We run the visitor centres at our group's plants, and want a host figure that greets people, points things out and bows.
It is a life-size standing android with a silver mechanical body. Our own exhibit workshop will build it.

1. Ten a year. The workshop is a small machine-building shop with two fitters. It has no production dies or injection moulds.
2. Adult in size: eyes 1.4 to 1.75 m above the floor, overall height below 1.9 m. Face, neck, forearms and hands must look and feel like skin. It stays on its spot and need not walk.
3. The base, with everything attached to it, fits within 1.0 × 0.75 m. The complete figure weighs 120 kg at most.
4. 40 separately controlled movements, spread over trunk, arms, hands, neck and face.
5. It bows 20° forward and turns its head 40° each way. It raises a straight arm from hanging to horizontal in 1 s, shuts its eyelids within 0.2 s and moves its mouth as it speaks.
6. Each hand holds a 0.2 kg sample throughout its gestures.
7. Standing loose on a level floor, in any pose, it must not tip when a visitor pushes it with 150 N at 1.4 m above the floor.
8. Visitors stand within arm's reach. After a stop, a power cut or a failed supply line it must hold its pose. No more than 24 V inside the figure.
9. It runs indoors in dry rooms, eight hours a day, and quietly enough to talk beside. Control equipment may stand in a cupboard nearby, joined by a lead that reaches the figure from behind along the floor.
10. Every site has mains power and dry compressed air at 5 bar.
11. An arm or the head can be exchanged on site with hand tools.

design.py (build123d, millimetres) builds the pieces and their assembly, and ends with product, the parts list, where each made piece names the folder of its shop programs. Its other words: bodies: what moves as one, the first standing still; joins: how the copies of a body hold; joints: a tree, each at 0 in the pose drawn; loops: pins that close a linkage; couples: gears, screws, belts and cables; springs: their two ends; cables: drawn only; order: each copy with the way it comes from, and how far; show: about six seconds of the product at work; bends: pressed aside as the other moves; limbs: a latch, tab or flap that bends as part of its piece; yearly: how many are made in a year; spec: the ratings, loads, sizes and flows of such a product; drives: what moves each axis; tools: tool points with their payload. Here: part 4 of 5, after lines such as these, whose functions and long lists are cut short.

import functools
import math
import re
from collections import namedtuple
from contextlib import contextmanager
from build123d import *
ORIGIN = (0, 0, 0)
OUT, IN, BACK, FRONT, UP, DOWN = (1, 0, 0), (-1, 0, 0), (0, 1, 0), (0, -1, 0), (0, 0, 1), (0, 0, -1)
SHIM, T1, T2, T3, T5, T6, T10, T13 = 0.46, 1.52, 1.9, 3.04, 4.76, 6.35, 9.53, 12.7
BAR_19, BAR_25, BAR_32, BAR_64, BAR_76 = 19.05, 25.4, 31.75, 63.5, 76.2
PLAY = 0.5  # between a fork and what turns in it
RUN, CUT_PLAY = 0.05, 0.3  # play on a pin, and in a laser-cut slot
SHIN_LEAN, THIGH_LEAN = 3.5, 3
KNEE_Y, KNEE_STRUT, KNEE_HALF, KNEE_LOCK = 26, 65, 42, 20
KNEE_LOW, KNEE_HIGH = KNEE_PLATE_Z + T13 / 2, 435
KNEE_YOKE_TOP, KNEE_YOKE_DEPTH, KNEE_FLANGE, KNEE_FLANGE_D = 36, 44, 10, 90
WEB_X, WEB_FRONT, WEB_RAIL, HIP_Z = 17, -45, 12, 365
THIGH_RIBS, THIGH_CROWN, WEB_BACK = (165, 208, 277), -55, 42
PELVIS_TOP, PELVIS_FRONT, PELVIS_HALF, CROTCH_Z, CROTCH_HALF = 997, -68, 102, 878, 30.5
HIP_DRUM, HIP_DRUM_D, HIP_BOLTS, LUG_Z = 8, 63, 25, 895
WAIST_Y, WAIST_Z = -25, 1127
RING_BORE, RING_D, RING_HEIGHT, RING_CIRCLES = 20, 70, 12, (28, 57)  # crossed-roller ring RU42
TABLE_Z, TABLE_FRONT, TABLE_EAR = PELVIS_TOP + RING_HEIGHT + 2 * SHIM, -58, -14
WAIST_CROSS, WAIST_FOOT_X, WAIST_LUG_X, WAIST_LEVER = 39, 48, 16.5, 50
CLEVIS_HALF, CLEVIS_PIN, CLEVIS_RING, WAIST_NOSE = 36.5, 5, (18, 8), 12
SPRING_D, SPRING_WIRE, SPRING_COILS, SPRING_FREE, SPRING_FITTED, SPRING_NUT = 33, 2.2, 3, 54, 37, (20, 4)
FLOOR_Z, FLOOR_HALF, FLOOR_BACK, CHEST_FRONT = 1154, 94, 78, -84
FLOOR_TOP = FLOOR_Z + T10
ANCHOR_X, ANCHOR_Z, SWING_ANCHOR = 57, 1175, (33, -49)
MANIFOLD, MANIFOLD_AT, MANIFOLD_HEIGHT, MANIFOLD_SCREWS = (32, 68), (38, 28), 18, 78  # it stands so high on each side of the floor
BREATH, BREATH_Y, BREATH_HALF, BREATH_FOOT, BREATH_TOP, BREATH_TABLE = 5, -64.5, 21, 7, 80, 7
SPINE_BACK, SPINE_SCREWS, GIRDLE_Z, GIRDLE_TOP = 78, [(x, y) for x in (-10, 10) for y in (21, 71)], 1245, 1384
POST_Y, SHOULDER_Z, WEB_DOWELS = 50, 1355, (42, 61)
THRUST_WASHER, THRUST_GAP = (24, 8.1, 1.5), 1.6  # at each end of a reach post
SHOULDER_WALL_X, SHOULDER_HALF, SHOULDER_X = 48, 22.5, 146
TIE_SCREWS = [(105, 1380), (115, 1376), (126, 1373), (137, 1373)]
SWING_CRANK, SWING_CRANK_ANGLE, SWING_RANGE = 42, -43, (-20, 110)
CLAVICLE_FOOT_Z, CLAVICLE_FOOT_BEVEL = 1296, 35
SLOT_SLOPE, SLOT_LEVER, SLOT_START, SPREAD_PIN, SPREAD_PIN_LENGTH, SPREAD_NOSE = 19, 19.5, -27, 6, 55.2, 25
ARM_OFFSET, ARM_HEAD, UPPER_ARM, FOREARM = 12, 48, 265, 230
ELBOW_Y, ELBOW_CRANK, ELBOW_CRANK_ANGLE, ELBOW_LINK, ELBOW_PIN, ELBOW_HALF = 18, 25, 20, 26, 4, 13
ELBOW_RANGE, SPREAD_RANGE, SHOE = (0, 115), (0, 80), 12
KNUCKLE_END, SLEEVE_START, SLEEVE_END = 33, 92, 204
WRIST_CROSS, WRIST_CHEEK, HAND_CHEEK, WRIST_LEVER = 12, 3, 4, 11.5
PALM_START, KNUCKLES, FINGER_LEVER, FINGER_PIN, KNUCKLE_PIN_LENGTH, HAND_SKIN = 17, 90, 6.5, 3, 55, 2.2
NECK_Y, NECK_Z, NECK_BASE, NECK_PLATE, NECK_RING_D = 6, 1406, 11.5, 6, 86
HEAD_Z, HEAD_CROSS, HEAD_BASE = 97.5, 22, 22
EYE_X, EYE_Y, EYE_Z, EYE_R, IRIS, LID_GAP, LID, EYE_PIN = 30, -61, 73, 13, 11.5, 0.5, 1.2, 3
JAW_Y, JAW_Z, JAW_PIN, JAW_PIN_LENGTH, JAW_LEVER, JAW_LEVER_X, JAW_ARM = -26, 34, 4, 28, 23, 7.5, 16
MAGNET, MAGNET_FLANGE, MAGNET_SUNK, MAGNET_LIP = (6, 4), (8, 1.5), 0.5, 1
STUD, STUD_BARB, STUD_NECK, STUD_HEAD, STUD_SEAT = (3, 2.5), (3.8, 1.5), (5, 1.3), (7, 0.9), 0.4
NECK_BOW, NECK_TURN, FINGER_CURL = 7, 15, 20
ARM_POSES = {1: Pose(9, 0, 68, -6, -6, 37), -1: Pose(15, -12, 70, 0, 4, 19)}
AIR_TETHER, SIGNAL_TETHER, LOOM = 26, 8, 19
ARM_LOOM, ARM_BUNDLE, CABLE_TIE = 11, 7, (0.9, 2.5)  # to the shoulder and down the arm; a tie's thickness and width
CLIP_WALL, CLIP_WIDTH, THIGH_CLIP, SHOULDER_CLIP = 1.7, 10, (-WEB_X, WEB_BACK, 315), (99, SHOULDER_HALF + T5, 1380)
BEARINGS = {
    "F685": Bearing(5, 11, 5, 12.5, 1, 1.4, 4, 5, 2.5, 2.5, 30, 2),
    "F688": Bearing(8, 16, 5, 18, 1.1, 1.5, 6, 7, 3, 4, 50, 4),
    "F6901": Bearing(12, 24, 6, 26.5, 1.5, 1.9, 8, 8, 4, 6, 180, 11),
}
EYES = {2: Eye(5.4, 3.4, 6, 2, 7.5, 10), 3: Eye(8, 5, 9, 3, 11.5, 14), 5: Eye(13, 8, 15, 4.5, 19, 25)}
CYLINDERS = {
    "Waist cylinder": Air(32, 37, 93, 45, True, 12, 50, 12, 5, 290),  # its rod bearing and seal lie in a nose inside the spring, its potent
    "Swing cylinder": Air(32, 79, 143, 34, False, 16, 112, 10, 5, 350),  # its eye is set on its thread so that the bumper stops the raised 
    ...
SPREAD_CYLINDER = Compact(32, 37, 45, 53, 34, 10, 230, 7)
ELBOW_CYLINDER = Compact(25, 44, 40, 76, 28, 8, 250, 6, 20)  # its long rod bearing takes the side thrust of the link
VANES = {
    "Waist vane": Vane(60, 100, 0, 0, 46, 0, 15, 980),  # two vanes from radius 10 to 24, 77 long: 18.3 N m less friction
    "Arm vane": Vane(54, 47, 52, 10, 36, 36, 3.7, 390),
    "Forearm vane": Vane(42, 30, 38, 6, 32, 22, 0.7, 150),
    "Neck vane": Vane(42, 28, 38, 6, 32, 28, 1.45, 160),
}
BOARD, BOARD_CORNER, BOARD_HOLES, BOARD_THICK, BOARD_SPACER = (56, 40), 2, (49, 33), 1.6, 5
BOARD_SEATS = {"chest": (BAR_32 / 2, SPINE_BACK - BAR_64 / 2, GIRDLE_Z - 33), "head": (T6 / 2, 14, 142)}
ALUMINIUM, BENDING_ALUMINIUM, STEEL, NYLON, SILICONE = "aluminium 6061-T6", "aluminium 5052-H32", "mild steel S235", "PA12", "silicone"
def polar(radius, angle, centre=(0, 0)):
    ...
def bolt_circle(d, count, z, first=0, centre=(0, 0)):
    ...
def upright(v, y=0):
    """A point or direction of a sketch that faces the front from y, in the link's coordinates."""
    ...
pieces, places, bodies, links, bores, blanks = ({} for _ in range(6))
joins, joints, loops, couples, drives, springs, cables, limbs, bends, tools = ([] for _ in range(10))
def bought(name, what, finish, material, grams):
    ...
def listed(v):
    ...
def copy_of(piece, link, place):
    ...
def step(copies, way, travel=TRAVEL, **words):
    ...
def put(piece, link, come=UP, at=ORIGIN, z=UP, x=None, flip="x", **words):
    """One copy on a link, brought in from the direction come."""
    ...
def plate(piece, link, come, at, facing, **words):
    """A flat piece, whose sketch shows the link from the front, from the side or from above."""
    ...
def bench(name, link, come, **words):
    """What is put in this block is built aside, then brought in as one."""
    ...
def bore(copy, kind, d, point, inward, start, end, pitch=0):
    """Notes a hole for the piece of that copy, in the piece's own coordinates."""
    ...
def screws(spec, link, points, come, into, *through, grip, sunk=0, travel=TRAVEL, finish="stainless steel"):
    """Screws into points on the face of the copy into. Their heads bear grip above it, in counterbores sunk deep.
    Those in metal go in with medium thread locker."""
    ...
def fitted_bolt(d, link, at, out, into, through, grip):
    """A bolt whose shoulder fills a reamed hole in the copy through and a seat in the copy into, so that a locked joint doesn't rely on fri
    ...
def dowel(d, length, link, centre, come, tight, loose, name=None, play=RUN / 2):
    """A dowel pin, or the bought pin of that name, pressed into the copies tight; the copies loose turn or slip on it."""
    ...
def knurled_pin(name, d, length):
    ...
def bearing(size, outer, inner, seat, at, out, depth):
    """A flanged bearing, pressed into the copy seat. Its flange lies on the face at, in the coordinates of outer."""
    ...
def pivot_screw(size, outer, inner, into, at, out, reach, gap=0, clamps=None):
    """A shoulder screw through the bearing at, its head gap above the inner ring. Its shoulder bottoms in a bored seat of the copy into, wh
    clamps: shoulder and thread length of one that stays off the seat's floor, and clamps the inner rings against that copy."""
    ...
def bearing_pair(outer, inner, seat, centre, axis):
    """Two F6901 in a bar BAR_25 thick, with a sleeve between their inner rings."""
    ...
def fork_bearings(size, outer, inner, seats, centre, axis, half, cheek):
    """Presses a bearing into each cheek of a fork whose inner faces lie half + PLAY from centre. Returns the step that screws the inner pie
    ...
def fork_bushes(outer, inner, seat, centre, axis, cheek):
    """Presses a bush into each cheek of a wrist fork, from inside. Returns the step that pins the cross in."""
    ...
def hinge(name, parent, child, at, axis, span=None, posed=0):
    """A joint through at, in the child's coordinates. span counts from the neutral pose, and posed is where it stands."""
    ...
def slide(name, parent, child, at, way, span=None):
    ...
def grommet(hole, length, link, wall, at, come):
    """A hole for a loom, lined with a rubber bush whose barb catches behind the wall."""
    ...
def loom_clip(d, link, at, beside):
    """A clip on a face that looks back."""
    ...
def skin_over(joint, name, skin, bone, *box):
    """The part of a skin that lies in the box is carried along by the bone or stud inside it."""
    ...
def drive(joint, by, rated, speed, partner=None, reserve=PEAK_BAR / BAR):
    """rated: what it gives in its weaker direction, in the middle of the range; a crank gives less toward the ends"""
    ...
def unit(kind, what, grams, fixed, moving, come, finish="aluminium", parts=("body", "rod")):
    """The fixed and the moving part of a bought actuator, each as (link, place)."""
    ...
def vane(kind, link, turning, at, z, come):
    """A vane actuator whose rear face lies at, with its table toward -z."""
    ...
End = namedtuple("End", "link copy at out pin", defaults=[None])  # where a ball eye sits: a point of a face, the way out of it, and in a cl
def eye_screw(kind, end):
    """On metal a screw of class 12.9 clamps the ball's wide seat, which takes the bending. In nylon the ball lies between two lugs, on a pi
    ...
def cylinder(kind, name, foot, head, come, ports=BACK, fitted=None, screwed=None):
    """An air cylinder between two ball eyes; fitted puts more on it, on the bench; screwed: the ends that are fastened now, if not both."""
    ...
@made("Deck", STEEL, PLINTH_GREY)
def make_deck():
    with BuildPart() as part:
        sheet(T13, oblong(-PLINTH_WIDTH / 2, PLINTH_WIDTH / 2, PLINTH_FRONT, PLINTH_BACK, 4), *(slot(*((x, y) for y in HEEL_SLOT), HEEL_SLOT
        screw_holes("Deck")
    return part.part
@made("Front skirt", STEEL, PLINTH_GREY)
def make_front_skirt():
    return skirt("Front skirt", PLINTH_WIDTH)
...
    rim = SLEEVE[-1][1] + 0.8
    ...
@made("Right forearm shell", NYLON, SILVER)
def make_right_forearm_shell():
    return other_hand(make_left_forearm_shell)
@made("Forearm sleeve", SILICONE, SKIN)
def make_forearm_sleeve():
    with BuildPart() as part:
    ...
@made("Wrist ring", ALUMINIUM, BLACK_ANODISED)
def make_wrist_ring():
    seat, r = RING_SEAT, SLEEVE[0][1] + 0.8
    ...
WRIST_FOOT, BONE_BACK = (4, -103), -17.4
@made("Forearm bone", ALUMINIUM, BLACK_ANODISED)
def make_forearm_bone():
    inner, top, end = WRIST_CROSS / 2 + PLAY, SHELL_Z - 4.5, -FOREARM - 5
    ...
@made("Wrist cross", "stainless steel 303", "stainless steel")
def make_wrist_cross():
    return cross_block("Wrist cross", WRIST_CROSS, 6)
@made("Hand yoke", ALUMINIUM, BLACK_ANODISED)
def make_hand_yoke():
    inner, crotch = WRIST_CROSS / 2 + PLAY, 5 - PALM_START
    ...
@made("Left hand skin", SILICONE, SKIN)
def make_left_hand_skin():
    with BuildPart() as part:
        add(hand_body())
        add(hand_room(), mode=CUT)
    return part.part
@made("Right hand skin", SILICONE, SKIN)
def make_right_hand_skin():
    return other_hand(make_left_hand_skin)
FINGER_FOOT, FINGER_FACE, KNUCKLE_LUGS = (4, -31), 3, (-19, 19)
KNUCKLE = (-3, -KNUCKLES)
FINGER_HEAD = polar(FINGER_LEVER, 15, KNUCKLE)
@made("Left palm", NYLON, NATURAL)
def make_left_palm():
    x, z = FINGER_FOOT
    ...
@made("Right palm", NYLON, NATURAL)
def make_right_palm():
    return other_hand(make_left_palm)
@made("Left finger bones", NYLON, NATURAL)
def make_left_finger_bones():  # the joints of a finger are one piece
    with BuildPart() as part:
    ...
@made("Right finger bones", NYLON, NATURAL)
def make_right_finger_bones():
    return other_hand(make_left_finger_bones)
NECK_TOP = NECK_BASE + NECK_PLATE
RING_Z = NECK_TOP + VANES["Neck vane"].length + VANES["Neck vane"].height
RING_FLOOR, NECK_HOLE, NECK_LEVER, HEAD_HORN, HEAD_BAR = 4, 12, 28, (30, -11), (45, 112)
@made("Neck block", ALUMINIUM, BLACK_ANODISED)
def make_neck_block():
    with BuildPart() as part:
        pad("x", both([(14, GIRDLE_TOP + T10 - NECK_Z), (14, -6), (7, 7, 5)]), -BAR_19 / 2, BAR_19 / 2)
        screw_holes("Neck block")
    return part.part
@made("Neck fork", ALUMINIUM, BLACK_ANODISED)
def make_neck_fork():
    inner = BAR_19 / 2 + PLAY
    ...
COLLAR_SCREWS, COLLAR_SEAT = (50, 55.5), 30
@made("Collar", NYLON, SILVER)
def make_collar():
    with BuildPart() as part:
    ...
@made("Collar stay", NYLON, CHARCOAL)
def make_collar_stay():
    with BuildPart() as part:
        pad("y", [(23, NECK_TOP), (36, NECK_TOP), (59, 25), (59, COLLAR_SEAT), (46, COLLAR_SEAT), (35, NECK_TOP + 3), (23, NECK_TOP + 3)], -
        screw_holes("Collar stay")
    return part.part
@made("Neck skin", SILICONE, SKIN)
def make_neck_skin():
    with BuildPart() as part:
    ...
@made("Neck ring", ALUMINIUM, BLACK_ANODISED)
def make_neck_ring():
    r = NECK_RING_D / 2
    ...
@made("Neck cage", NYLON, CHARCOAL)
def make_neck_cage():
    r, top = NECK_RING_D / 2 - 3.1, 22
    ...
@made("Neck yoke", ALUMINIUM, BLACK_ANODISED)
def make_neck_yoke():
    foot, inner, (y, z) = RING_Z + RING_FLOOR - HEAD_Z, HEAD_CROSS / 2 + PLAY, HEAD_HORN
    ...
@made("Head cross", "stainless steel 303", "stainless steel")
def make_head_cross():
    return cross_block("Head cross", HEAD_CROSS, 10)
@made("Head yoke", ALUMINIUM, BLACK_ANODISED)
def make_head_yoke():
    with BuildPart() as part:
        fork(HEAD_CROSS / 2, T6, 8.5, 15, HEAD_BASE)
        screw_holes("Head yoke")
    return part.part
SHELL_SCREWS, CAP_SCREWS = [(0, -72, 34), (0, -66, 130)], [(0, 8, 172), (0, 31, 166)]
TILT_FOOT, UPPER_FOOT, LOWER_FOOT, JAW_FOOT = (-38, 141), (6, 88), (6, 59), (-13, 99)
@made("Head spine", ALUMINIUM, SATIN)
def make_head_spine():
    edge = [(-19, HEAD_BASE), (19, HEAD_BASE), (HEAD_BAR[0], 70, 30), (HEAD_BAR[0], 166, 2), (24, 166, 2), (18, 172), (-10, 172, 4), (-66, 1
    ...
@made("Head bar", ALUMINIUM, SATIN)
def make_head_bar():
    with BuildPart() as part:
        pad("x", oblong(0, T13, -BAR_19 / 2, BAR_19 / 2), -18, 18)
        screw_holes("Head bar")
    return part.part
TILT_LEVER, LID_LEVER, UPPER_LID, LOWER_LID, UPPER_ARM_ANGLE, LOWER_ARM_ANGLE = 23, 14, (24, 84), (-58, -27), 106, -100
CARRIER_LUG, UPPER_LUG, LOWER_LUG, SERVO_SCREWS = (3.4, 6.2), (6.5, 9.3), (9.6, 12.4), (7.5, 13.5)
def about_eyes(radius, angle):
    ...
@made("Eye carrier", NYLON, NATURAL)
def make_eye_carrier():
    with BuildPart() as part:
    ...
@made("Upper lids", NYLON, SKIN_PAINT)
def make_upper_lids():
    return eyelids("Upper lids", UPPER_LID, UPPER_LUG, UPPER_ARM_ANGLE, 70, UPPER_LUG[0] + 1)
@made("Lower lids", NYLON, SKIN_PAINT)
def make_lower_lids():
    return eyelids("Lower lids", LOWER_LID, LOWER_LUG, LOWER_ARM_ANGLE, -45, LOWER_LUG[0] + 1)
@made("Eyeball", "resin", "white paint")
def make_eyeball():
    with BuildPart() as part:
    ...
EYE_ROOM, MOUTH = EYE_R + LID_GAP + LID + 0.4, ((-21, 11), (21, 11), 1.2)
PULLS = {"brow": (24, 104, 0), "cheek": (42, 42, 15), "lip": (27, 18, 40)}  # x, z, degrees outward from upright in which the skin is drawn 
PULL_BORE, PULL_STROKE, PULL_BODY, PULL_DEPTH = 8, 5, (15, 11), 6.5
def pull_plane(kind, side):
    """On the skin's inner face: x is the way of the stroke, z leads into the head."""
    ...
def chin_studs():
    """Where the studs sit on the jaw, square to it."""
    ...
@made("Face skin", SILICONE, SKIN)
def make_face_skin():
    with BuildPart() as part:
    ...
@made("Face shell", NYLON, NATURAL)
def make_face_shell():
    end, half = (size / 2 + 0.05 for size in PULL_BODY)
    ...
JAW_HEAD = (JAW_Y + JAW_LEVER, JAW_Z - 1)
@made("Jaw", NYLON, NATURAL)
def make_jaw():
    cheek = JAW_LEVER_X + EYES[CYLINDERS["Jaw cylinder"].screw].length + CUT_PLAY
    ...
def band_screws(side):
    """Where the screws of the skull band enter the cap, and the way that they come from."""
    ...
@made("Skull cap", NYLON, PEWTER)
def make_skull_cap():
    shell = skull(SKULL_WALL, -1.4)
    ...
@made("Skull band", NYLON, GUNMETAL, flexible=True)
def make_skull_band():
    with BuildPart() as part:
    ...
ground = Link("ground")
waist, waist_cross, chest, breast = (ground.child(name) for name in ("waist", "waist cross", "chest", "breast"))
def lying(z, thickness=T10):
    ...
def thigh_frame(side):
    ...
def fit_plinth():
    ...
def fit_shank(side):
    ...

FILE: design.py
def fit_thigh(side):
    thigh = thigh_frame(side)
    seat, front = KNEE_YOKE_TOP + KNEE_FLANGE, WEB_FRONT - T3
    flange = put("Knee flange", thigh, UP, (0, 0, KNEE_YOKE_TOP))
    webs = [plate("Thigh web", thigh, UP, (x, 0, 0), OUT) for x in (WEB_X, -WEB_X)]
    for web, x in zip(webs, (WEB_X, -WEB_X)):
        screws("ISO4762 M5x16", thigh, [(x, y, seat) for y in (-30, 20)], DOWN, web, flange, grip=4.5, sunk=6)
    yoke = put("Knee yoke", thigh, DOWN)
    screws("ISO4762 M5x20", thigh, [(x, y, KNEE_YOKE_TOP) for x in (-24, 24) for y in (-2, 11)], DOWN, flange, yoke, grip=13)
    cap = put("Knee cap", thigh, FRONT)
    screws("ISO7380 M4x30", thigh, [(x, 24 - KNEE_YOKE_DEPTH, KNEE_YOKE_TOP - 7) for x in (-15, 15)], FRONT, yoke, cap, grip=24)
    spacer = put("Hip spacer", thigh)
    skin = put("Thigh plate", thigh, FRONT, (0, WEB_FRONT - T3 / 2, 0), FRONT)
    ribs = [put("Thigh rib", thigh, OUT, lying(z - T10 / 2), UP, path=thigh.path((0, 2, 0), (150, 2, 0))) for z in THIGH_RIBS]
    for web, x in zip(webs, (WEB_X, -WEB_X)):
        screws("ISO7380 M4x10", thigh, [(x, WEB_FRONT, 66)], FRONT, web, skin, grip=T3)
        for rib, z in zip(ribs, THIGH_RIBS):
            screws("ISO7380 M4x20", thigh, [(x, WEB_FRONT + WEB_RAIL, z)], FRONT, rib, skin, web, grip=WEB_RAIL + T3)
    cover = put(side.named("thigh cover"), thigh, FRONT, (0, THIGH_CROWN, 0), FRONT)
    for rib, z in zip(ribs, THIGH_RIBS):
        for u in (61, -61):
            at, out = thigh_facet(u, z)
            screws("ISO7380 M3x8", thigh, [at], out, rib, cover, grip=T1)
    with bench(side.named("hip front"), thigh, FRONT):
        hip_plate = plate("Hip front plate", thigh, FRONT, (0, WEB_FRONT - T3 / 2, 0), FRONT)
        hip_cover = put(side.named("hip cover"), thigh, FRONT)
        screws("TAPPING 2.9x9.5", thigh, HIP_COVER_POSTS, BACK, hip_cover, hip_plate, grip=T3)
    screws("ISO7380 M4x10", thigh, [(-7, WEB_FRONT, 399), (7, WEB_FRONT, 394)], FRONT, spacer, hip_plate, grip=T3)
    screws("ISO7380 M3x8", thigh, [(x, WEB_FRONT, 420) for x in (-5, 5)], FRONT, spacer, hip_plate, grip=T3)
    hip = thigh.point((0, 0, HIP_Z))
    with bench(side.named("hip"), side, IN):
        wall = plate("Pelvis side", side, OUT, (CROTCH_HALF + T6 / 2, 0, 0), OUT)
        drum = put("Hip drum", side, OUT, (CROTCH_HALF + T6, hip.Y, hip.Z), OUT, UP, flip="y")
        block = put("Hip block", side, OUT, (HIP_BLOCK_X, hip.Y, hip.Z), OUT, UP, flip="y")
        screws("ISO7380 M6x25", side, [(HIP_BLOCK_X, *polar(HIP_BOLTS, a, (hip.Y, hip.Z))) for a in (20, 160, 270)], IN, block, wall, drum, grip=T6 + HIP_DRUM)
        lug = put("Crotch lug", side, IN, (CROTCH_HALF, PELVIS_FRONT + T13 / 2, LUG_Z), flip="y")
        screws("ISO4762 M3x20", side, [(CROTCH_HALF, PELVIS_FRONT + T13 / 2, LUG_Z + z) for z in (-5.5, 5.5)], IN, wall, lug, grip=CROTCH_LUG)
        inner = plate("Hip inner plate", side, FRONT, (0, hip.Y - BAR_64 / 2 - T3 / 2, 0), FRONT)
        screws("ISO7380 M6x12", side, [(61, hip.Y - BAR_64 / 2, 899)], FRONT, block, inner, grip=T3)
        screws("ISO7380 M3x8", side, [(48.5, hip.Y - BAR_64 / 2, z) for z in (924, 938)], FRONT, block, inner, grip=T3)
    grip = 2 * WEB_X + T10
    screws("ISO4762 M8x60", thigh, [(-grip / 2, *polar(radius, 90 - THIGH_LEAN, (0, HIP_Z))) for radius in (0, 27)], OUT, block, webs[0], spacer, webs[1], grip=grip)  # the hip's pivot and its locking bolt
    screws("ISO7380 M4x12", thigh, [THIGH_CLIP], BACK, webs[1], loom_clip(LOOM, thigh, THIGH_CLIP, OUT), grip=2 * CLIP_WALL)
    for name, web, s in (("inner", webs[1], -1), ("outer", webs[0], 1)):
        shell = put(side.named(f"{name} thigh cover"), thigh, (s, 0, 0))
        screws("ISO4762 M4x16", thigh, [(s * grip / 2, y, z) for y, z in SIDE_POSTS], (s, 0, 0), web, shell, grip=9, sunk=60)
    return yoke, wall, lug


def fit_leg(side, deck):
    with bench(side.named("leg"), side, UP):
        shin, toes, sole, post, top = fit_shank(side)
        with bench(side.named("thigh"), shin, UP):
            yoke, wall, lug = fit_thigh(side)
        for s in (1, -1):
            link = plate("Knee link", shin, (s, 0, 0), (s * (KNEE_HALF + T5 / 2), KNEE_Y - KNEE_LOCK / 2, KNEE_LOW), OUT)
            for into, z in ((top, KNEE_LOW), (yoke, KNEE_HIGH)):
                fitted_bolt(8, shin, (s * KNEE_HALF, KNEE_Y - KNEE_LOCK / 2, z), (s, 0, 0), into, link, T5)  # the knee's pivots
                fitted_bolt(6, shin, (s * KNEE_HALF, KNEE_Y + KNEE_LOCK / 2, z), (s, 0, 0), into, link, T5)  # and their locking bolts
    screws("ISO7380 M8x22", toes, [(x, y, 0) for x, y in SOLE_BOLTS], DOWN, sole, deck, grip=T13)
    screws("ISO4762 M4x16", shin, CALF_POSTS, BACK, post, put("Calf cover", shin, BACK), grip=8, sunk=80)
    cover = put("Foot cover", toes, (0, -1, 1), (0, 0, T10))
    screws("ISO4762 M3x12", toes, [(0, y, T10) for y in INSTEP_SCREWS], UP, sole, cover, grip=6, sunk=40)
    return wall, lug


def fit_pelvis(walls, lugs):
    under, front = PELVIS_TOP - T10, PELVIS_FRONT
    with bench("pelvis top", ground, UP):
        top = plate("Pelvis plate", ground, UP, lying(under), UP)
        motor = vane("Waist vane", ground, waist, (0, WAIST_Y, under), UP, DOWN)
        screws("ISO4762 M4x12", ground, bolt_circle(VANES["Waist vane"].rear, 4, under, 45, (0, WAIST_Y)), UP, motor[0], top, grip=5, sunk=5)
    for side, wall in zip(ground.sides(), walls):
        screws("ISO4762 M4x16", side, [(CROTCH_HALF + T6 / 2, y, under) for y in (-56, 8, 26)], UP, wall, top, grip=5, sunk=5)
        gusset = plate("Pelvis gusset", side, FRONT, (0, front - T3 / 2, 0), FRONT)
        screws("ISO4762 M3x10", side, [(x, front, under + T10 / 2 - 1) for x in (58, 81)], FRONT, top, gusset, grip=T3)
        screws("ISO7380 M3x8", side, [(CROTCH_HALF + T6 / 2, front, z) for z in (954, 970)], FRONT, wall, gusset, grip=T3)
    cover = put("Crotch cover", ground, FRONT, (0, front, CROTCH_Z + 6), FRONT)
    for side, lug in zip(ground.sides(), lugs):
        screws("ISO7380 M4x8", side, [(21, front, LUG_Z)], FRONT, lug, cover, grip=T2)
    what = "crossed-roller bearing RU42, 20 x 70 x 12"
    packing = plate("Outer shim", ground, UP, (0, WAIST_Y, PELVIS_TOP + SHIM / 2), UP)
    rings = [copy_of(bought(f"Slewing {ring} ring", what, "steel", "bearing steel 100Cr6", grams), link, Pos(0, WAIST_Y, PELVIS_TOP + SHIM)) for ring, link, grams in (("outer", ground, 200), ("inner", waist, 90))]
    step(rings, UP)
    screws("ISO4762 M3x16", ground, bolt_circle(RING_CIRCLES[1], 6, PELVIS_TOP, 30, (0, WAIST_Y)), UP, top, rings[0], packing, grip=8.7 + SHIM, sunk=4)
    hinge("waist turn", ground, waist, (0, WAIST_Y, TABLE_Z), UP, (-30, 30))
    drive("waist turn", motor, VANES["Waist vane"].torque, 60)
    return top, rings[1], motor[1]


def fit_spring(barrel, piston, copies, length):
    c = CYLINDERS["Waist cylinder"]
    foot = c.tail + c.body
    spring = put("Waist spring", barrel, UP, (0, 0, foot))
    (d, high), neck = SPRING_NUT, -0.6 * EYES[c.screw].outside
    put(bought("Spring nut", f"spring seat nut M{d}x1, {SPRING_D} x {high}, with locking patch, supplied with the cylinder", "steel", "steel C45", 16), piston, UP, (0, 0, foot + SPRING_FITTED - length))
    for piece, male, lo, hi in (("Spring nut", False, 0, high), ("Waist cylinder rod", True, neck - 7, neck)):
        pieces[piece]["threads"] = [{"male": male, "d": d, "pitch": 1, "from": [0, 0, lo], "to": [0, 0, hi]}]
    springs.append({"copy": spring, "from": [barrel.name, listed(barrel.point((0, 0, foot)))], "to": [piston.name, listed(barrel.point((0, 0, foot + SPRING_FITTED)))]})

def fit_waist(ring, shaft):
    top, centre = TABLE_Z + T10, (0, WAIST_Y, WAIST_Z)
    packing = plate("Inner shim", waist, UP, (0, WAIST_Y, TABLE_Z - SHIM / 2), UP)
    table = plate("Turntable", waist, UP, lying(TABLE_Z), UP)
    screws("ISO4762 M3x12", waist, bolt_circle(RING_CIRCLES[0], 6, TABLE_Z - SHIM, 0, (0, WAIST_Y)), UP, ring, table, packing, grip=6 + SHIM, sunk=4)
    joins.append([shaft, table, "press"])  # the six screws draw it onto the square
    yoke = put("Waist yoke", waist, UP, centre)
    screws("ISO4762 M5x16", waist, [(x, WAIST_Y + y, top) for x in (-35, 35) for y in (-7, 7)], UP, table, yoke, grip=7)
    belt = put("Belt cover", waist, FRONT)
    screws("ISO7380 M3x8", waist, [(x, TABLE_FRONT + 8, top) for x in (-6, 6)], UP, table, belt, grip=2.8)
    pin_bow = fork_bearings("F6901", waist, waist_cross, (yoke, yoke), centre, OUT, WAIST_CROSS / 2, T10)
    cross = put("Waist cross", waist_cross, UP, centre)
    pin_bow(cross, cross)
    with bench("chest floor", chest, UP):
        floor = plate("Chest floor", chest, UP, lying(FLOOR_Z), UP)
        fork_ = put("Chest yoke", chest, DOWN, centre, UP, BACK)
        screws("ISO4762 M5x12", chest, [(x, WAIST_Y + y, FLOOR_Z) for x in (-9, 9) for y in (-12, 12)], UP, fork_, floor, grip=4, sunk=6)
        pin_lean = fork_bearings("F6901", chest, waist_cross, (fork_, fork_), centre, BACK, WAIST_CROSS / 2, T10)
        bars = [put("Anchor bar", side, UP, (ANCHOR_X + T13 / 2, 0, FLOOR_TOP)) for side in chest.sides()]
        for side, bar in zip(chest.sides(), bars):
            screws("ISO4762 M5x20", side, [(ANCHOR_X + T13 / 2, y, FLOOR_TOP) for y in (-10, 18, 46)], DOWN, bar, floor, grip=T10)
            block = put(bought("Tube manifold", "bulkhead multi-connector for 40 air lines and 24 contacts, with push-in ports", "black plastic", "PBT-GF30", 110), side, UP, (*MANIFOLD_AT, FLOOR_Z))
            screws("ISO4762 M3x10", side, bolt_circle(MANIFOLD_SCREWS, 2, FLOOR_TOP, 90, MANIFOLD_AT), UP, floor, block, grip=4)
        bars.append(put("Swing anchor", chest, UP, (0, SWING_ANCHOR[1], FLOOR_TOP)))
        screws("ISO4762 M5x25", chest, [(x, SWING_ANCHOR[1], FLOOR_TOP) for x in (-13, 13)], UP, floor, bars[-1], grip=BAR_19)
        with bench("girdle", chest, UP):
            column, plates, posts_ = fit_girdle()
        screws("ISO4762 M5x20", chest, [(x, y, FLOOR_TOP) for x, y in SPINE_SCREWS], DOWN, column, floor, grip=T10)
    pin_lean(cross, cross)
    lug = Vector(0, WAIST_Y - WAIST_LEVER, WAIST_Z)
    clevis = put("Rib clevis", chest, FRONT, lug)
    screws("ISO4762 M5x12", chest, [(x, WAIST_Y - WAIST_LEVER + 2, FLOOR_Z) for x in (-28, 0, 28)], UP, clevis, floor, grip=4, sunk=6)
    pair = []
    for below, above in zip(waist.sides(), chest.sides()):
        foot = End(below, table, (WAIST_FOOT_X, TABLE_FRONT, TABLE_Z + T10 / 2), FRONT)
        pair.append(cylinder("Waist cylinder", below.named("belly"), foot, End(above, clevis, lug + (WAIST_LUG_X, 0, 0), OUT), FRONT, OUT, fitted=fit_spring, screwed=[foot]))
    put(bought("Clevis ring", f"steel spacer {CLEVIS_PIN} x {CLEVIS_RING[0]} x {CLEVIS_RING[1]}", "chrome", "stainless steel 303", 15), chest, FRONT, lug - (CLEVIS_RING[1] / 2, 0, 0), OUT)
    what = f"hardened pivot pin {CLEVIS_PIN} x {2 * CLEVIS_HALF:g} with a flat head, tapped M3"
    axle = put(bought("Clevis pin", what, "steel", "bearing steel 100Cr6", 11), chest, OUT, lug + (CLEVIS_HALF, 0, 0), OUT)
    bore(clevis, "ream", CLEVIS_PIN + RUN / 2, lug, Vector(IN), -CLEVIS_HALF - 0.3, CLEVIS_HALF + 0.3)
    screws("ISO7380 M3x6", chest, [lug - (CLEVIS_HALF, 0, 0)], IN, axle, grip=0)
    # The two share their strokes: the whole lean is there up to a bow of 18, and 3 of it at the deepest bow
    hinge("waist bow", waist, waist_cross, centre, OUT, (-10, 25))
    hinge("waist lean", waist_cross, chest, centre, BACK, (-15, 15))
    drive("waist bow", pair[0], 31, 45, "waist lean")
    drive("waist lean", pair[1], 15, 45, "waist bow")
    return table, floor, bars, column, plates, posts_


def fit_board(link, centre, into):
    points = [Vector(centre) + (0, u * BOARD_HOLES[0] / 2, v * BOARD_HOLES[1] / 2) for u in (-1, 1) for v in (-1, 1)]
    name = bought(f"Spacer {BOARD_SPACER}", f"nylon spacer 2.7 x 5 x {BOARD_SPACER}", "white plastic", "PA6", 0.1)
    step([copy_of(name, link, link.place(p, OUT)) for p in points], link.way(OUT))
    put("Junction board", link, OUT, Vector(centre) + (BOARD_SPACER, 0, 0), OUT, BACK)
    screws("ISO4762 M2.5x12", link, points, OUT, into, grip=BOARD_SPACER + BOARD_THICK)


def fit_girdle():
    column = put("Spine column", chest, UP, (0, SPINE_BACK, FLOOR_TOP))
    swivels, foot, top = [side.child(side.named("reach post")) for side in chest.sides()], (POST_X, POST_Y, GIRDLE_Z), (POST_X, POST_Y, GIRDLE_TOP + T10)
    with bench("girdle frame", chest, UP):
        floor = plate("Girdle floor", chest, UP, lying(GIRDLE_Z), UP)
        web = plate("Spine web", chest, UP, ORIGIN, OUT)
        for y in WEB_DOWELS:
            dowel(4, 16, chest, (0, y, GIRDLE_Z + T10), DOWN, [web], [floor])
        screws("ISO4762 M5x16", chest, [(0, y, GIRDLE_Z + T10) for y in (31, 71)], DOWN, web, floor, grip=4, sunk=6)
        for side, link in zip(chest.sides(), swivels):
            bearing("F688", side, link, floor, foot, DOWN, T10)
    screws("ISO4762 M5x20", chest, [(x, y, GIRDLE_Z) for x, y in SPINE_SCREWS], UP, column, floor, grip=T10)
    with bench("girdle roof", chest, UP):
        roof = plate("Girdle roof", chest, UP, lying(GIRDLE_TOP), UP)
        block = put("Neck block", chest, UP, (0, NECK_Y, NECK_Z))
        screws("ISO4762 M4x12", chest, [(0, NECK_Y + y, GIRDLE_TOP + T10) for y in (-9, 9)], DOWN, block, roof, grip=T10 - 4, sunk=4.5)
    for y in WEB_DOWELS:
        dowel(4, 16, chest, (0, y, GIRDLE_TOP), UP, [web], [roof])
    screws("ISO4762 M5x20", chest, [(0, y, GIRDLE_TOP) for y in (33, 71)], UP, web, roof, grip=T10)
    washer, posts_ = bought("Thrust washer", "PTFE-faced thrust washer 8 x 24 x 1.5", "bronze", "sintered bronze", 4), []
    for side, link in zip(chest.sides(), swivels):
        bearing("F688", side, link, roof, top, UP, T10)
        put(washer, link, OUT, (POST_X, POST_Y, GIRDLE_Z + T10 + THRUST_GAP), DOWN)
        post = put("Reach post", link, OUT, (POST_X, POST_Y, SHOULDER_Z))
        put(washer, link, OUT, (POST_X, POST_Y, GIRDLE_TOP - THRUST_GAP))
        for at, out in ((top, UP), (foot, DOWN)):  # the heads stand clear, so that the washers take all thrust
            pivot_screw("F688", side, link, post, at, out, T10 + THRUST_GAP, gap=PLAY)
        hinge(side.named("shoulder reach"), side, link, (POST_X, POST_Y, (foot[2] + top[2]) / 2), DOWN, (-12, 12))
        posts_.append((link, post))
    for side in chest.sides():
        fit_board(side, BOARD_SEATS["chest"], column)
    return column, (floor, block), posts_


def fit_hand(forearm, bone, pose):
    name, centre = forearm.named, (0, 0, -FOREARM)
    cross_link = forearm.child(name("wrist cross"), centre, IN, pose.deviation)
    hand = cross_link.child(name("hand"), ORIGIN, BACK, pose.flexion)
    finger_link = hand.child(name("fingers"))
    pin_deviation = fork_bushes(forearm, cross_link, bone, centre, OUT, WRIST_CHEEK)
    cross = put("Wrist cross", cross_link, DOWN)
    pin_deviation(cross)
    with bench(name("hand"), hand, DOWN):
        palm = put(name("palm"), hand)
        comb = put(name("finger bones"), finger_link, DOWN)
        knuckle = (KNUCKLE[0], 0, KNUCKLE[1])
        dowel(FINGER_PIN, KNUCKLE_PIN_LENGTH, hand, knuckle, BACK, [palm], [comb], knurled_pin("Knuckle pin", FINGER_PIN, KNUCKLE_PIN_LENGTH), CUT_PLAY)
        ends = [End(link, copy, (x, FINGER_FACE, z), FRONT, ("Finger pin", 16)) for link, copy, (x, z) in ((hand, palm, FINGER_FOOT), (finger_link, comb, FINGER_HEAD))]
        pair = cylinder("Lever cylinder", name("finger"), *ends, OUT, IN)
        yoke = put("Hand yoke", hand, UP, flip="y")
        screws("TAPPING 2.9x9.5", hand, [(x, 0, -PALM_START) for x in (-5, 5)], UP, palm, yoke, grip=3, sunk=2.5)
        pin_flexion = fork_bushes(hand, cross_link, yoke, ORIGIN, BACK, HAND_CHEEK)
    pin_flexion(cross)
    face, (x, z) = WRIST_CROSS / 2 + PLAY + HAND_CHEEK, WRIST_FOOT
    rods = [cylinder("Wrist cylinder", name(f"wrist {word}"), End(forearm, bone, (x, s * T10 / 2, z), (0, s, 0)), End(hand, yoke, (WRIST_LEVER, s * face, 0), (0, s, 0)), (0, s, 0), IN) for word, s in (("front", -1), ("rear", 1))]
    hinge(name("wrist deviation"), forearm, cross_link, ORIGIN, IN, (-20, 20), pose.deviation)
    hinge(name("wrist flexion"), cross_link, hand, ORIGIN, BACK, (-40, 40), pose.flexion)
    hinge(name("finger curl"), hand, finger_link, knuckle, BACK, (0, 70), FINGER_CURL)
    drive(name("wrist deviation"), rods[0], 0.85, 180, name("wrist flexion"))
    drive(name("wrist flexion"), rods[1], 0.75, 180, name("wrist deviation"))
    drive(name("finger curl"), pair, 0.22, 180)
    tools.append({"on": palm, "at": listed(hand.point((-20, 0, -70))), "payload_kg": 0.2})
    return hand, palm, comb


def fit_forearm(root, pose):
    name, v = root.named, VANES["Forearm vane"]
    forearm = root.child(name("forearm"), ORIGIN, UP, pose.roll)
    base = put("Forearm plate", root, DOWN, lying(-KNUCKLE_END - T10))
    knuckles = [plate("Elbow knuckle", root, UP, (s * (ELBOW_HALF - T10 / 2), 0, 0), OUT) for s in (1, -1)]
    for knuckle, s in zip(knuckles, (1, -1)):
        x = s * (ELBOW_HALF - T10 / 2)
        for y in (-14, 11):
            dowel(3, 12, root, (x, y, -KNUCKLE_END), DOWN, [knuckle], [base])
        screws("ISO4762 M3x12", root, [(x, y, -KNUCKLE_END) for y in (-3, 5)], DOWN, knuckle, base, grip=6, sunk=4)
    motor = vane("Forearm vane", root, forearm, (0, 0, -KNUCKLE_END - T10), UP, DOWN)
    screws("ISO4762 M3x12", root, bolt_circle(v.rear, 2, -KNUCKLE_END - T10, 90), UP, motor[0], base, grip=6, sunk=4)
    shell = put(name("forearm shell"), forearm, DOWN)
    screws("ISO4762 M3x8", forearm, bolt_circle(v.front, 4, SHELL_Z, 45), DOWN, motor[1], shell, grip=4.5)
    put("Forearm sleeve", forearm, DOWN, flip="y")  # it lies between the slanted cuff and the wrist ring
    ring = put("Wrist ring", forearm, DOWN, (0, 0, -SLEEVE_END), flip="y")
    for at in bolt_circle(41.5, 6, -SLEEVE_END - WRIST_RING, 30):  # for a pin spanner
        bore(ring, "clear", 1.5, forearm.point(at), forearm.way(UP), -0.3, 3)
    with bench(name("wrist"), forearm, DOWN):
        bone = plate("Forearm bone", forearm, FRONT, ORIGIN, FRONT)
        hand = fit_hand(forearm, bone, pose)
    screws("ISO4762 M3x8", forearm, [(0, T10 / 2, SHELL_Z - 9)], BACK, bone, shell, grip=3, sunk=30)
    screws("ISO7380 M3x10", forearm, [(BONE_BACK, 0, -SLEEVE_END - 3.5)], IN, bone, ring, shell, grip=SLEEVE[0][1] + 0.8 + BONE_BACK)
    hinge(name("forearm twist"), root, forearm, ORIGIN, UP, (-75, 75), pose.roll)
    drive(name("forearm twist"), motor, v.torque, 180)
    return knuckles, hand


def fit_arm(arm, pose):
    name, v, c = arm.named, VANES["Arm vane"], ELBOW_CYLINDER
    upper = arm.child(name("upper arm"), (ARM_OFFSET, 0, 0), UP, pose.twist)
    root = upper.child(name("elbow"), (0, ELBOW_Y, -UPPER_ARM), IN, pose.elbow)
    piston, link = upper.child(name("elbow rod")), upper.child(name("elbow link"))
    head = put("Arm head", arm, UP, (ARM_OFFSET, 0, -ARM_HEAD - T10 / 2), flip="y")
    forks = []
    for y in (SHOULDER_HALF - PLAY - T10 / 2, T10 / 2 + PLAY - SHOULDER_HALF):
        forks.append(plate("Arm fork", arm, UP, (0, y, 0), FRONT))
        for x in (-3.5, 29.5):
            dowel(3, 12, arm, (x, y, -ARM_HEAD), DOWN, [forks[-1]], [head])
        screws("ISO4762 M4x16", arm, [(x, y, -ARM_HEAD) for x in (4, 22)], DOWN, forks[-1], head, grip=5, sunk=5)
    motor = vane("Arm vane", arm, upper, (ARM_OFFSET, 0, -ARM_HEAD - T10), UP, DOWN)
    screws("ISO4762 M4x14", arm, [(ARM_OFFSET + x, y, -ARM_HEAD - T10) for x in (-14, 14) for y in (-7, 7)], UP, motor[0], head, grip=T10)
    top = put("Arm plate", upper, DOWN, lying(ARM_PLATE_Z - T10))
    screws("ISO4762 M4x12", upper, bolt_circle(v.front, 4, ARM_PLATE_Z, 45), DOWN, motor[1], top, grip=5, sunk=5)
    nose, pin = ELBOW_NOSE - UPPER_ARM, (0, 0, elbow_rod_height(pose.elbow) - UPPER_ARM)
    what = f"compact air cylinder {c.bore} x {c.stroke}, 0.7 MPa, with a rod bearing {c.nose + c.guide} long, clevis, bumpers and potentiometer"
    pair = unit("Elbow cylinder", what, c.grams, (upper, upper.place((0, 0, nose), flip="x")), (piston, piston.place(pin, flip="x")), DOWN)
    with bench(name("elbow fork"), upper, DOWN):
        base = put("Elbow base", upper, UP, lying(nose - T6, T6))
        cheeks = []
        for x in (ELBOW_HALF + PLAY + T6 / 2, -ELBOW_HALF - PLAY - T6 / 2):
            cheeks.append(plate("Elbow cheek", upper, DOWN, (x, ELBOW_Y, -UPPER_ARM), OUT))
            for y in (-1, 24.5):
                dowel(3, 12, upper, (x, y, nose - T6), UP, [cheeks[-1]], [base])
            screws("ISO4762 M3x10", upper, [(x, y, nose - T6) for y in (5, 18.5)], UP, cheeks[-1], base, grip=3, sunk=4)
        pin_elbow = fork_bearings("F688", upper, root, cheeks, (0, ELBOW_Y, -UPPER_ARM), OUT, ELBOW_HALF, T6)
    screws("ISO4762 M4x90", upper, bolt_circle(c.bolts * math.sqrt(2), 2, ARM_PLATE_Z - T10, 90), DOWN, top, base, pair[0], grip=c.length + T6)
    y, z = elbow_crank(pose.elbow)
    crank = Vector(0, ELBOW_Y + y, z - UPPER_ARM)
    with bench(name("forearm"), upper, DOWN):
        knuckles, hand = fit_forearm(root, pose)
        tie = put("Elbow link", link, UP, crank, OUT, Vector(pin) - crank, flip="y")
        dowel(ELBOW_PIN, 24, upper.child(root.name), crank, OUT, knuckles, [tie])
    pin_elbow(*knuckles)
    dowel(ELBOW_PIN, 12, piston, pin, OUT, [pair[1]], [tie])
    hinge(name("arm twist"), arm, upper, ORIGIN, UP, (-45, 45), pose.twist)
    hinge(name("elbow bend"), upper, root, ORIGIN, IN, ELBOW_RANGE, pose.elbow)
    slide(name("elbow stroke"), upper, piston, upper.point(pin), upper.way(UP))
    hinge(name("elbow link pin"), piston, link, pin, OUT)
    loops.append({"between": [link.name, root.name], "at": listed(upper.point(crank)), "axis": listed(upper.way(OUT))})
    drive(name("arm twist"), motor, v.torque, 150)
    drive(name("elbow bend"), pair, 4, 150)
    return head, forks, hand


def fit_shoulder(post_link, post, bar, anchor):
    name, pose, c = post_link.named, ARM_POSES[post_link.side], SPREAD_CYLINDER
    clavicle_link, frame, piston = (post_link.child(name(word)) for word in ("clavicle", "shoulder", "spread rod"))
    arm = frame.child(name("arm head"), (SHOULDER_X, 0, SHOULDER_Z), FRONT, pose.spread)
    side, reach = chest.on(post_link.side), BAR_25 + BEARINGS["F6901"].proud
    at_slot = lambda along, across=0, y=0: (on_slot(along, across)[0], y, on_slot(along, across)[1])
    axis = Vector(at_slot(0)) - Vector(at_slot(1))
    bearing_pair(post_link, clavicle_link, post, (POST_X, POST_Y, SHOULDER_Z), BACK)
    with bench(name("shoulder frame"), frame, FRONT):
        wall = plate("Shoulder wall" if frame.side > 0 else "Right shoulder wall", frame, OUT, (SHOULDER_WALL_X + T10 / 2, 0, SHOULDER_Z), OUT)
        what = f"compact air cylinder {c.bore} x {c.stroke}, 0.7 MPa, with knuckle, bumpers and a position sensor in a groove of its barrel"
        pin = at_slot(slot_travel(pose.spread))
        pair = unit("Spread cylinder", what, c.grams, (frame, frame.place(at_slot(-SPREAD_NOSE), axis, OUT)), (piston, piston.place(pin, axis, OUT)), OUT)
        tie = put("Shoulder tie", frame, UP, flip="y")
        plates = []
        for s in (1, -1):
            y = s * SHOULDER_HALF
            plates.append(plate("Shoulder plate", frame, (0, s, 0), (0, y + s * T5 / 2, 0), FRONT))
            screws("ISO7380 M4x12", frame, [(SHOULDER_WALL_X + T10 / 2, y, SHOULDER_Z + z) for z in (-12, 16)], (0, s, 0), wall, plates[-1], grip=T5)
            screws("ISO7380 M4x10", frame, [at_slot(along, across, y) for along in (-30, -62) for across in (-17, 17)], (0, s, 0), pair[0], plates[-1], grip=T5)
            screws("ISO7380 M3x10", frame, [(x, y, z) for x, z in (TIE_SCREWS if s < 0 else TIE_SCREWS[1:])], (0, s, 0), tie, plates[-1], grip=T5)
        clip = loom_clip(ARM_LOOM, frame, SHOULDER_CLIP, DOWN)
        screws("ISO7380 M3x8", frame, [SHOULDER_CLIP], BACK, plates[0], clip, grip=2 * CLIP_WALL)
        pin_spread = fork_bearings("F688", frame, arm, plates, (SHOULDER_X, 0, SHOULDER_Z), BACK, SHOULDER_HALF - PLAY, T5)
        with bench(name("clavicle"), clavicle_link, IN):
            clavicle = plate("Clavicle", clavicle_link, OUT, (CLAVICLE_X - BAR_25 / 2, 0, SHOULDER_Z), OUT)
            foot = put("Clavicle foot", clavicle_link, OUT, (CLAVICLE_X, 0, CLAVICLE_FOOT_Z), flip="z")
            screws("ISO4762 M5x35", clavicle_link, [(CLAVICLE_X, y, CLAVICLE_FOOT_Z) for y in (14, 25)], IN, foot, clavicle, grip=BAR_25)
            bearing_pair(clavicle_link, frame, clavicle, (CLAVICLE_X - BAR_25 / 2, 0, SHOULDER_Z), IN)
        pivot_screw("F6901", clavicle_link, frame, wall, (CLAVICLE_X - BAR_25, 0, SHOULDER_Z), IN, reach, clamps=(32, 8))
        crank = End(frame, wall, (SHOULDER_WALL_X, *polar(SWING_CRANK, 180 - SWING_CRANK_ANGLE, (0, SHOULDER_Z))), IN)
        anchored = End(side, anchor, (*SWING_ANCHOR, ANCHOR_Z), OUT)
        swing = cylinder("Swing cylinder", name("swing"), anchored, crank, IN, screwed=[crank])
    pivot_screw("F6901", post_link, clavicle_link, clavicle, (POST_X, POST_Y + BAR_25 / 2, SHOULDER_Z), BACK, reach, clamps=(35, 13))
    eye_screw("Swing cylinder", anchored)
    struts = [
        cylinder("Girdle cylinder", name(f"girdle {word}"), End(side, bar, (ANCHOR_X + T13, low, ANCHOR_Z), OUT), End(clavicle_link, foot, (CLAVICLE_X + BAR_32, high, CLAVICLE_FOOT_Z), OUT), OUT, FRONT)
        for word, low, high in (("front", -27, 18.5), ("rear", 63, 38.5))
    ]
    # The controller shortens the forward reach as the shoulder nears its full lift or swing, where it would meet the collar
    hinge(name("shoulder lift"), post_link, clavicle_link, (POST_X, POST_Y, SHOULDER_Z), FRONT, (0, 15))
    hinge(name("shoulder swing"), clavicle_link, frame, (SHOULDER_WALL_X, 0, SHOULDER_Z), IN, SWING_RANGE)
    drive(name("shoulder lift"), struts[0], 19, 60, name("shoulder reach"))
    drive(name("shoulder reach"), struts[1], 5.8, 60, name("shoulder lift"))
    drive(name("shoulder swing"), swing, 12, 120)

    def hang_arm():
        with bench(name("arm"), frame, (0.4, 0, -1)):
            head, forks, hand = fit_arm(arm, pose)
        pin_spread(*forks)
        for s in (1, -1):
            put("Slot shoe", piston, (0, s, 0), Vector(pin) + (0, s * SHOULDER_HALF, 0), (0, s, 0), flip="y")
        what = f"hardened pivot pin {SPREAD_PIN} x {SPREAD_PIN_LENGTH} with a flat head, tapped M4"
        axle = put(bought("Spread pin", what, "steel", "bearing steel 100Cr6", 12), piston, FRONT, Vector(pin) - (0, SPREAD_PIN_LENGTH / 2, 0), FRONT, flip="y")
        bore(pair[1], "ream", SPREAD_PIN + RUN / 2, piston.point(pin), piston.way(BACK), -13, 13)
        screws("ISO7380 M4x8", piston, [Vector(pin) + (0, SPREAD_PIN_LENGTH / 2, 0)], BACK, axle, grip=0)
        cap = put("Shoulder cap", arm, OUT, flip="y")
        screws("ISO4762 M3x10", arm, CAP_POSTS, OUT, head, cap, grip=4, sunk=20)
        hinge(name("shoulder spread"), frame, arm, ORIGIN, FRONT, SPREAD_RANGE, pose.spread)
        slide(name("spread stroke"), frame, piston, frame.point(pin), frame.way(-axis))
        prongs = arm.way(upright(Vector(*polar(1, FORK_ANGLE))))
        loops.append({"between": [arm.name, piston.name], "type": "slot", "at": listed(frame.point(pin)), "axis": listed(frame.way(BACK)), "along": listed(prongs)})
        drive(name("shoulder spread"), pair, 7.4, 120)
        return hand

    return clavicle_link, clavicle, hang_arm


def fit_collar_plate(link, clavicle):
    with bench(link.named("collar plate"), link, UP, path=link.path((0, 0, 1), (0, -200, 1))):
        cover = put(link.named("collar plate"), link)
        joins.append([put(link.named("collar pad"), link), cover, "glue"])
    screws("ISO4762 M3x10", link, STRUT_SCREWS, UP, clavicle, cover, grip=4)


def fit_eyes(head, spine):
    eyes = head.child("head", (0, EYE_Y, EYE_Z))
    carrier_link, upper_link, lower_link = (eyes.child(name) for name in ("eye carrier", "upper lids", "lower lids"))
    lower = put("Lower lids", lower_link, path=eyes.path((0, 12, 0), (0, 12, 32), (0, -120, 32)))
    carrier = put("Eye carrier", carrier_link, path=eyes.path((0, 0, 25), (0, -120, 25)))
    upper = put("Upper lids", upper_link, (0, -1, 1))
    dowel(EYE_PIN, 24, eyes, ORIGIN, OUT, [spine], [carrier, upper, lower])

    def rig(kind, name, link, copy, s, foot, lever, span, speed):
        hinge(name, head, link, ORIGIN, OUT, span)
        drive(name, cylinder(kind, name, End(head, spine, (s * T6 / 2, *foot), (s, 0, 0)), End(link, copy, lever, (s, 0, 0)), (s, 0, 0), FRONT if s < 0 else UP), 0.15, speed)

    rig("Upper lid cylinder", "upper lid", upper_link, upper, 1, UPPER_FOOT, (UPPER_LUG[1], *about_eyes(LID_LEVER, UPPER_ARM_ANGLE)), (0, 50), 500)
    rig("Lower lid cylinder", "lower lid", lower_link, lower, 1, LOWER_FOOT, (LOWER_LUG[1], *about_eyes(LID_LEVER, LOWER_ARM_ANGLE)), (-15, 0), 500)
    for side in carrier_link.sides():
        eye = side.child(side.named("eye"), (EYE_X, 0, 0))
        with bench(side.named("eye"), side, BACK):
            what, at = "sub-micro digital servo 5 V 0.3 A, 0.05 N m", (EYE_X, 0, 0)
            servo = unit(side.named("eye servo"), what, 3, (side, side.place(at, flip="x")), (eye, eye.place(flip="x")), UP, "black plastic", ("case", "horn"))
            eyeball = put("Eyeball", eye, FRONT)
            camera = put(bought("Eye camera", "camera module 5 V 0.5 W with iris ring, 11.5 across", "black plastic", "PC", 1), eye, FRONT)
            joins.extend([[eyeball, servo[1], "glue"], [camera, eyeball, "glue"]])
        screws("ISO4762 M2x6", side, [(x, 14, 0) for x in SERVO_SCREWS], BACK, carrier, servo[0], grip=2)
        hinge(side.named("eye pan"), side, eye, ORIGIN, UP, (-30, 30))
        drive(side.named("eye pan"), servo, 0.05, 300, reserve=1)
    rig("Eye cylinder", "eye tilt", carrier_link, carrier, -1, TILT_FOOT, (-3, TILT_LEVER, 0), (-20, 20), 300)


def fit_neck(floor, block):
    neck, v = chest.child("neck", (0, NECK_Y, NECK_Z), OUT, NECK_BOW), VANES["Neck vane"]
    ring_link = neck.child("neck ring", ORIGIN, UP, NECK_TURN)
    with bench("neck", neck, UP):
        fork_ = put("Neck fork", neck)
        pin_root = fork_bearings("F688", neck, chest, (fork_, fork_), ORIGIN, OUT, BAR_19 / 2, T6)
        motor = vane("Neck vane", neck, ring_link, (0, 0, NECK_TOP), DOWN, UP)
        screws("ISO4762 M3x12", neck, bolt_circle(v.rear + 4, 2, NECK_TOP, 90), DOWN, motor[0], fork_, grip=NECK_PLATE)
    pin_root(block, block)
    strut = cylinder("Neck cylinder", "neck root", End(chest, floor, (0, -22, GIRDLE_Z + T10 / 2), FRONT), End(neck, fork_, (0, -NECK_LEVER, NECK_TOP - NECK_PLATE / 2), FRONT), FRONT, IN)
    hinge("neck root", chest, neck, ORIGIN, OUT, (-15, 15), NECK_BOW)
    hinge("neck turn", neck, ring_link, ORIGIN, UP, (-50, 50), NECK_TURN)
    drive("neck root", strut, 4.5, 60)
    drive("neck turn", motor, v.torque, 150)
    return neck, ring_link, fork_, motor[1]


def fit_head(neck, ring_link, fork_, output):
    cross_link = ring_link.child("head cross", (0, 0, HEAD_Z), OUT, -NECK_BOW)
    head, v = cross_link.child("head"), VANES["Neck vane"]
    jaw_link = head.child("jaw")
    stays = [put("Collar stay", side, flip="y") for side in neck.sides()]
    for side, stay in zip(neck.sides(), stays):
        screws("ISO7380 M3x8", side, [(28, 0, NECK_TOP)], UP, fork_, stay, grip=3)
    with bench("collar", neck, UP):
        collar = put("Collar", neck)
        joins.append([put("Neck skin", neck, FRONT), collar, "snap"])
    for side, stay in zip(neck.sides(), stays):
        screws("ISO4762 M2x8", side, [(x, 0, COLLAR_SEAT) for x in COLLAR_SCREWS], UP, stay, collar, grip=4, sunk=12)
    ring = put("Neck ring", ring_link, UP, (0, 0, RING_Z))
    joins.append([put("Neck cage", ring_link, UP, (0, 0, RING_Z + RING_FLOOR)), ring, "glue"])
    for side in ring_link.sides():
        grommet(NECK_HOLE, RING_FLOOR + 2, side, ring, (28, 8, RING_Z + RING_FLOOR), UP)
    yoke = put("Neck yoke", ring_link, UP, (0, 0, HEAD_Z))
    screws("ISO4762 M4x14", ring_link, bolt_circle(v.front, 2, RING_Z, 90), UP, output, yoke, ring, grip=RING_FLOOR + 6)
    pin_nod = fork_bearings("F685", ring_link, cross_link, (yoke, yoke), (0, 0, HEAD_Z), OUT, HEAD_CROSS / 2, T6)
    cross = put("Head cross", cross_link)
    pin_nod(cross, cross)
    with bench("head frame", head, UP):
        spine = plate("Head spine", head, OUT, ORIGIN, OUT)
        top = put("Head yoke", head, DOWN, ORIGIN, UP, BACK)
        screws("ISO4762 M3x12", head, [(0, y, HEAD_BASE) for y in (-5, 5)], DOWN, spine, top, grip=4.5, sunk=3)
        pin_tilt = fork_bearings("F685", head, cross_link, (top, top), ORIGIN, BACK, HEAD_CROSS / 2, T6)
        fit_eyes(head, spine)
        bar = put("Head bar", head, BACK, (0, *HEAD_BAR))
        screws("ISO4762 M3x20", head, [(0, HEAD_BAR[0], HEAD_BAR[1] + z) for z in (-5.5, 5.5)], BACK, spine, bar, grip=T13)
        fit_board(head, BOARD_SEATS["head"], spine)
    pin_tilt(cross, cross)
    foot, lever = End(head, spine, (-T6 / 2, *JAW_FOOT), IN), End(jaw_link, None, (-JAW_LEVER_X, *JAW_HEAD), IN, ("Jaw pin", 16))
    opener = cylinder("Jaw cylinder", "jaw", foot, lever, IN, IN, screwed=[foot])
    jaw = put("Jaw", jaw_link, (0, -1, -0.3))
    dowel(JAW_PIN, JAW_PIN_LENGTH, head, (JAW_LEVER_X - JAW_PIN_LENGTH / 2, JAW_Y, JAW_Z), IN, [spine], [jaw])  # it carries the lever's hub too
    eye_screw("Jaw cylinder", lever._replace(copy=jaw))
    horn = (HEAD_CROSS / 2 + PLAY + T6, HEAD_HORN[0], HEAD_Z + HEAD_HORN[1])
    pair = [cylinder("Head cylinder", above.named("nape"), End(above, bar, (18, HEAD_BAR[0] + T13 / 2, HEAD_BAR[1]), OUT), End(below, yoke, horn, OUT), OUT, FRONT) for above, below in zip(head.sides(), ring_link.sides())]
    with bench("face shell", head, FRONT):
        shell, magnets = put("Face shell", head), []
        what = f"double-acting slide-table cylinder {PULL_BORE} x {PULL_STROKE}, 0.7 MPa, with steel cup, twin-tube nipple and position sensor"
        magnet = bought("Skin magnet", f"stepped disc magnet {MAGNET_FLANGE[0]} and {MAGNET[0]} x {MAGNET[1]}, N52", "nickel", "neodymium", 1.1)
        for side, kind in ((side, kind) for kind in PULLS for side in head.sides()):
            plane, tip = pull_plane(kind, 1), side.child(side.named(f"{kind} pull"))
            place = side.place(plane.origin, plane.z_dir, plane.x_dir)
            pull = unit("Pull cylinder", what, 8, (side, place), (tip, place), plane.z_dir)
            magnets.append(put(magnet, tip, -plane.z_dir, plane.origin - plane.z_dir * MAGNET_SUNK, plane.z_dir, flip="y", travel=20))
            joins.extend([[pull[0], shell, "glue"], [magnets[-1], pull[1], "magnet"]])
            slide(side.named(kind), side, tip, side.point(plane.origin), side.way(plane.x_dir), (0, PULL_STROKE))
            drive(side.named(kind), pull, 21, 50)  # the skin stretches along the shell, and pulls back with about 11 N at the end
    screws("ISO4762 M3x10", head, SHELL_SCREWS, FRONT, spine, shell, grip=3, sunk=20)
    with bench("skull", head, (0, 1, 0.6)):
        cap = put("Skull cap", head)
        band = put("Skull band", head, (0, -1, 1))
        for points, way in map(band_screws, (1, -1)):
            screws("ISO4762 M2x5", head, points, way, cap, band, grip=1.2, sunk=2)
    screws("ISO4762 M3x10", head, CAP_SCREWS, UP, spine, cap, grip=4, sunk=25)
    stud = bought("Skin stud", f"nylon snap stud {STUD[0]} x {STUD[1]} with a split barb and a button head", "white plastic", "nylon PA66", 0.1)
    studs = [put(stud, jaw_link, way, at, way, flip="y", travel=12) for at, way in chin_studs()]
    joins.extend([button, jaw, "snap"] for button in studs)
    skin = put("Face skin", head, FRONT)  # its undercut sockets are buttoned over the studs and magnets, with silicone adhesive
    joins.append([skin, shell, "snap"])  # barbed studs in holes
    bends.extend([skin, mover] for mover in (jaw, *magnets))
    hinge("head nod", ring_link, cross_link, ORIGIN, OUT, (-25, 25))  # from the level head
    hinge("head tilt", cross_link, head, ORIGIN, BACK, (-20, 20))
    hinge("jaw drop", head, jaw_link, (0, JAW_Y, JAW_Z), OUT, (0, 18))
    skin_over("jaw drop", "chin skin", skin, studs[1], (-70, -110, -40), (70, -40, MOUTH[0][1]))
    drive("head nod", pair[0], 4, 120, "head tilt")
    drive("head tilt", pair[1], 3, 120, "head nod")
    drive("jaw drop", opener, 2, 150)  # the cheeks take about 1.6 N m at the full drop

def fit_breast(floor):
    """The robot breathes by lifting the armour of its chest, which weighs 6 N."""
    sides, seat = breast.sides(), Pos(0, BREATH_Y, FLOOR_TOP)
    with bench("chest front", breast, FRONT):
        carrier = put("Chest carrier", breast, FRONT, (0, CHEST_FRONT, 0), FRONT)
        speaker = put(bought("Loudspeaker", "loudspeaker 36 mm, 8 ohm 3 W", "black plastic", "ABS", 25), breast, BACK, (0, CHEST_FRONT, SPEAKER_Z), BACK)
        screws("ISO4762 M2x5", breast, [(x, CHEST_FRONT, SPEAKER_Z + z) for x in (-14, 14) for z in (-14, 14)], BACK, carrier, speaker, grip=2)
        screws("TAPPING 2.9x9.5", breast, STERNUM_POSTS, BACK, put("Sternum panel", breast, FRONT), carrier, grip=T3)
        screws("TAPPING 2.9x9.5", breast, KEEL_POSTS, BACK, put("Keel cover", breast, FRONT), carrier, grip=T3)
        out, spacer = on_carrier(0, 0)[1], bought(f"Spacer {RIB_SPACER}", f"aluminium spacer 3.2 x 7 x {RIB_SPACER}", "aluminium", ALUMINIUM, 1.3)
        for side in sides:
            points = [on_carrier(u, z, T3)[0] for u, z in RIB_SCREWS]
            step([copy_of(spacer, side, side.place(p, out)) for p in points], side.way(out))
            rib = put(side.named("rib plate"), side, out, on_carrier(0, 0, T3 + RIB_SPACER)[0], out, (-out.Y, out.X, 0))
            screws("ISO7380 M3x20", side, points, out, carrier, rib, grip=RIB_SPACER + T2)
            cover = put(side.named("breast plate"), side, out)
            screws("TAPPING 2.9x13", side, [on_carrier(u, z, T3)[0] for u, z in BREAST_POSTS], -out, cover, carrier, grip=T3)
        bib = put("Bib", breast, FRONT)
        screws("TAPPING 2.9x9.5", breast, BIB_POSTS, BACK, bib, carrier, grip=T3)
        joins.extend([put(side.named("bib pad"), side, FRONT), bib, "glue"] for side in sides)
        pair = unit("Breath cylinder", f"slide-table air cylinder 12 x {BREATH} with potentiometer", 220, (chest, seat), (breast, seat), BACK, parts=("body", "table"))
        screws("ISO4762 M3x10", breast, [(x, CHEST_FRONT, FLOOR_TOP + z) for x in (-16, 16) for z in (16, BREATH_TOP)], BACK, carrier, pair[1], grip=BREATH_TABLE)
    screws("ISO4762 M5x16", chest, [(x, BREATH_Y, FLOOR_TOP) for x in (-15.5, 15.5)], UP, floor, pair[0], grip=BREATH_FOOT)
    slide("breath", chest, breast, (0, BREATH_Y, FLOOR_TOP + BREATH_TOP), UP, (0, BREATH))
    drive("breath", pair, 42, 10)


def fit_armour(pelvis, table, floor, column):
    face, level = CHEST_FRONT - T3, FLOOR_Z + T10 / 2
    with bench("buckle", chest, FRONT):
        buckle = plate("Buckle plate", chest, FRONT, (0, face - T3 / 2, 0), FRONT)
        boss = put("Buckle disc", chest, FRONT, (0, face - T3, BUCKLE_Z), FRONT)
        screws("ISO7380 M4x8", chest, [(0, face - T3, BUCKLE_Z)], BACK, boss, buckle, grip=T3)
    screws("ISO7380 M4x10", chest, [(x, face, level) for x in (-17, 17)], FRONT, floor, buckle, grip=T3)
    for side, below, low in zip(chest.sides(), waist.sides(), ground.sides()):
        with bench(side.named("rib band"), side, OUT):
            rib = plate("Side rib", side, OUT, (FLOOR_HALF + T3 / 2, 0, 0), OUT)
            band = put(side.named("rib band"), side, OUT)
            screws("TAPPING 2.9x13", side, BAND_POSTS, IN, band, rib, grip=T3)
            screws("ISO7380 M3x25", side, BAND_SCREWS, OUT, rib, band, grip=22, sunk=8)
        screws("ISO7380 M4x10", side, [(FLOOR_HALF, y, level) for y in (15, 27)], OUT, floor, rib, grip=T3)
        with bench(side.named("belly band"), below, (1, -0.3, 0)):
            band = put(side.named("belly band"), below)
            arm = plate("Belly arm", below, IN, (0, TABLE_EAR + T6 / 2, 0), FRONT)
            screws("ISO7380 M3x16", below, BELLY_POSTS, OUT, arm, band, grip=9, sunk=6)
            bracket = plate("Belly bracket", below, DOWN, (0, TABLE_EAR - T5 / 2, 0), FRONT)
            screws("ISO7380 M4x10", below, [(x, TABLE_EAR, z) for x, z in BELLY_SCREWS], FRONT, arm, bracket, grip=T5, travel=15)
        screws("ISO7380 M4x12", below, [(x, TABLE_EAR, TABLE_Z + T10 / 2) for x in (62, 71)], FRONT, table, bracket, grip=T5)
        screws("ISO4762 M4x16", low, WING_POSTS, OUT, pelvis, put(low.named("hip wing"), low, OUT), grip=8, sunk=50)
    screws("ISO4762 M4x16", chest, BACK_POSTS, BACK, column, put("Back cover", chest, BACK), grip=8, sunk=30)


def fit_robot():
    deck = fit_plinth()
    pelvis, ring, shaft = fit_pelvis(*zip(*(fit_leg(side, deck) for side in ground.sides())))
    table, floor, bars, column, girdle_plates, posts_ = fit_waist(ring, shaft)
    shoulders = [fit_shoulder(link, post, bar, bars[-1]) for (link, post), bar in zip(posts_, bars)]
    neck = fit_neck(*girdle_plates)
    for link, clavicle, _ in shoulders:
        fit_collar_plate(link, clavicle)
    fit_breast(floor)
    fit_head(*neck)
    fit_armour(pelvis, table, floor, column)
    for hand, palm, comb in [hang_arm() for _, _, hang_arm in shoulders]:
        skin = put(hand.named("hand skin"), hand, in_place="opened")  # it is rolled on like a glove
        joins.append([skin, palm, "press"])
        skin_over(hand.named("finger curl"), hand.named("finger skin"), skin, comb, (-90, -43, -200), (90, 50, -KNUCKLES))


fit_robot()
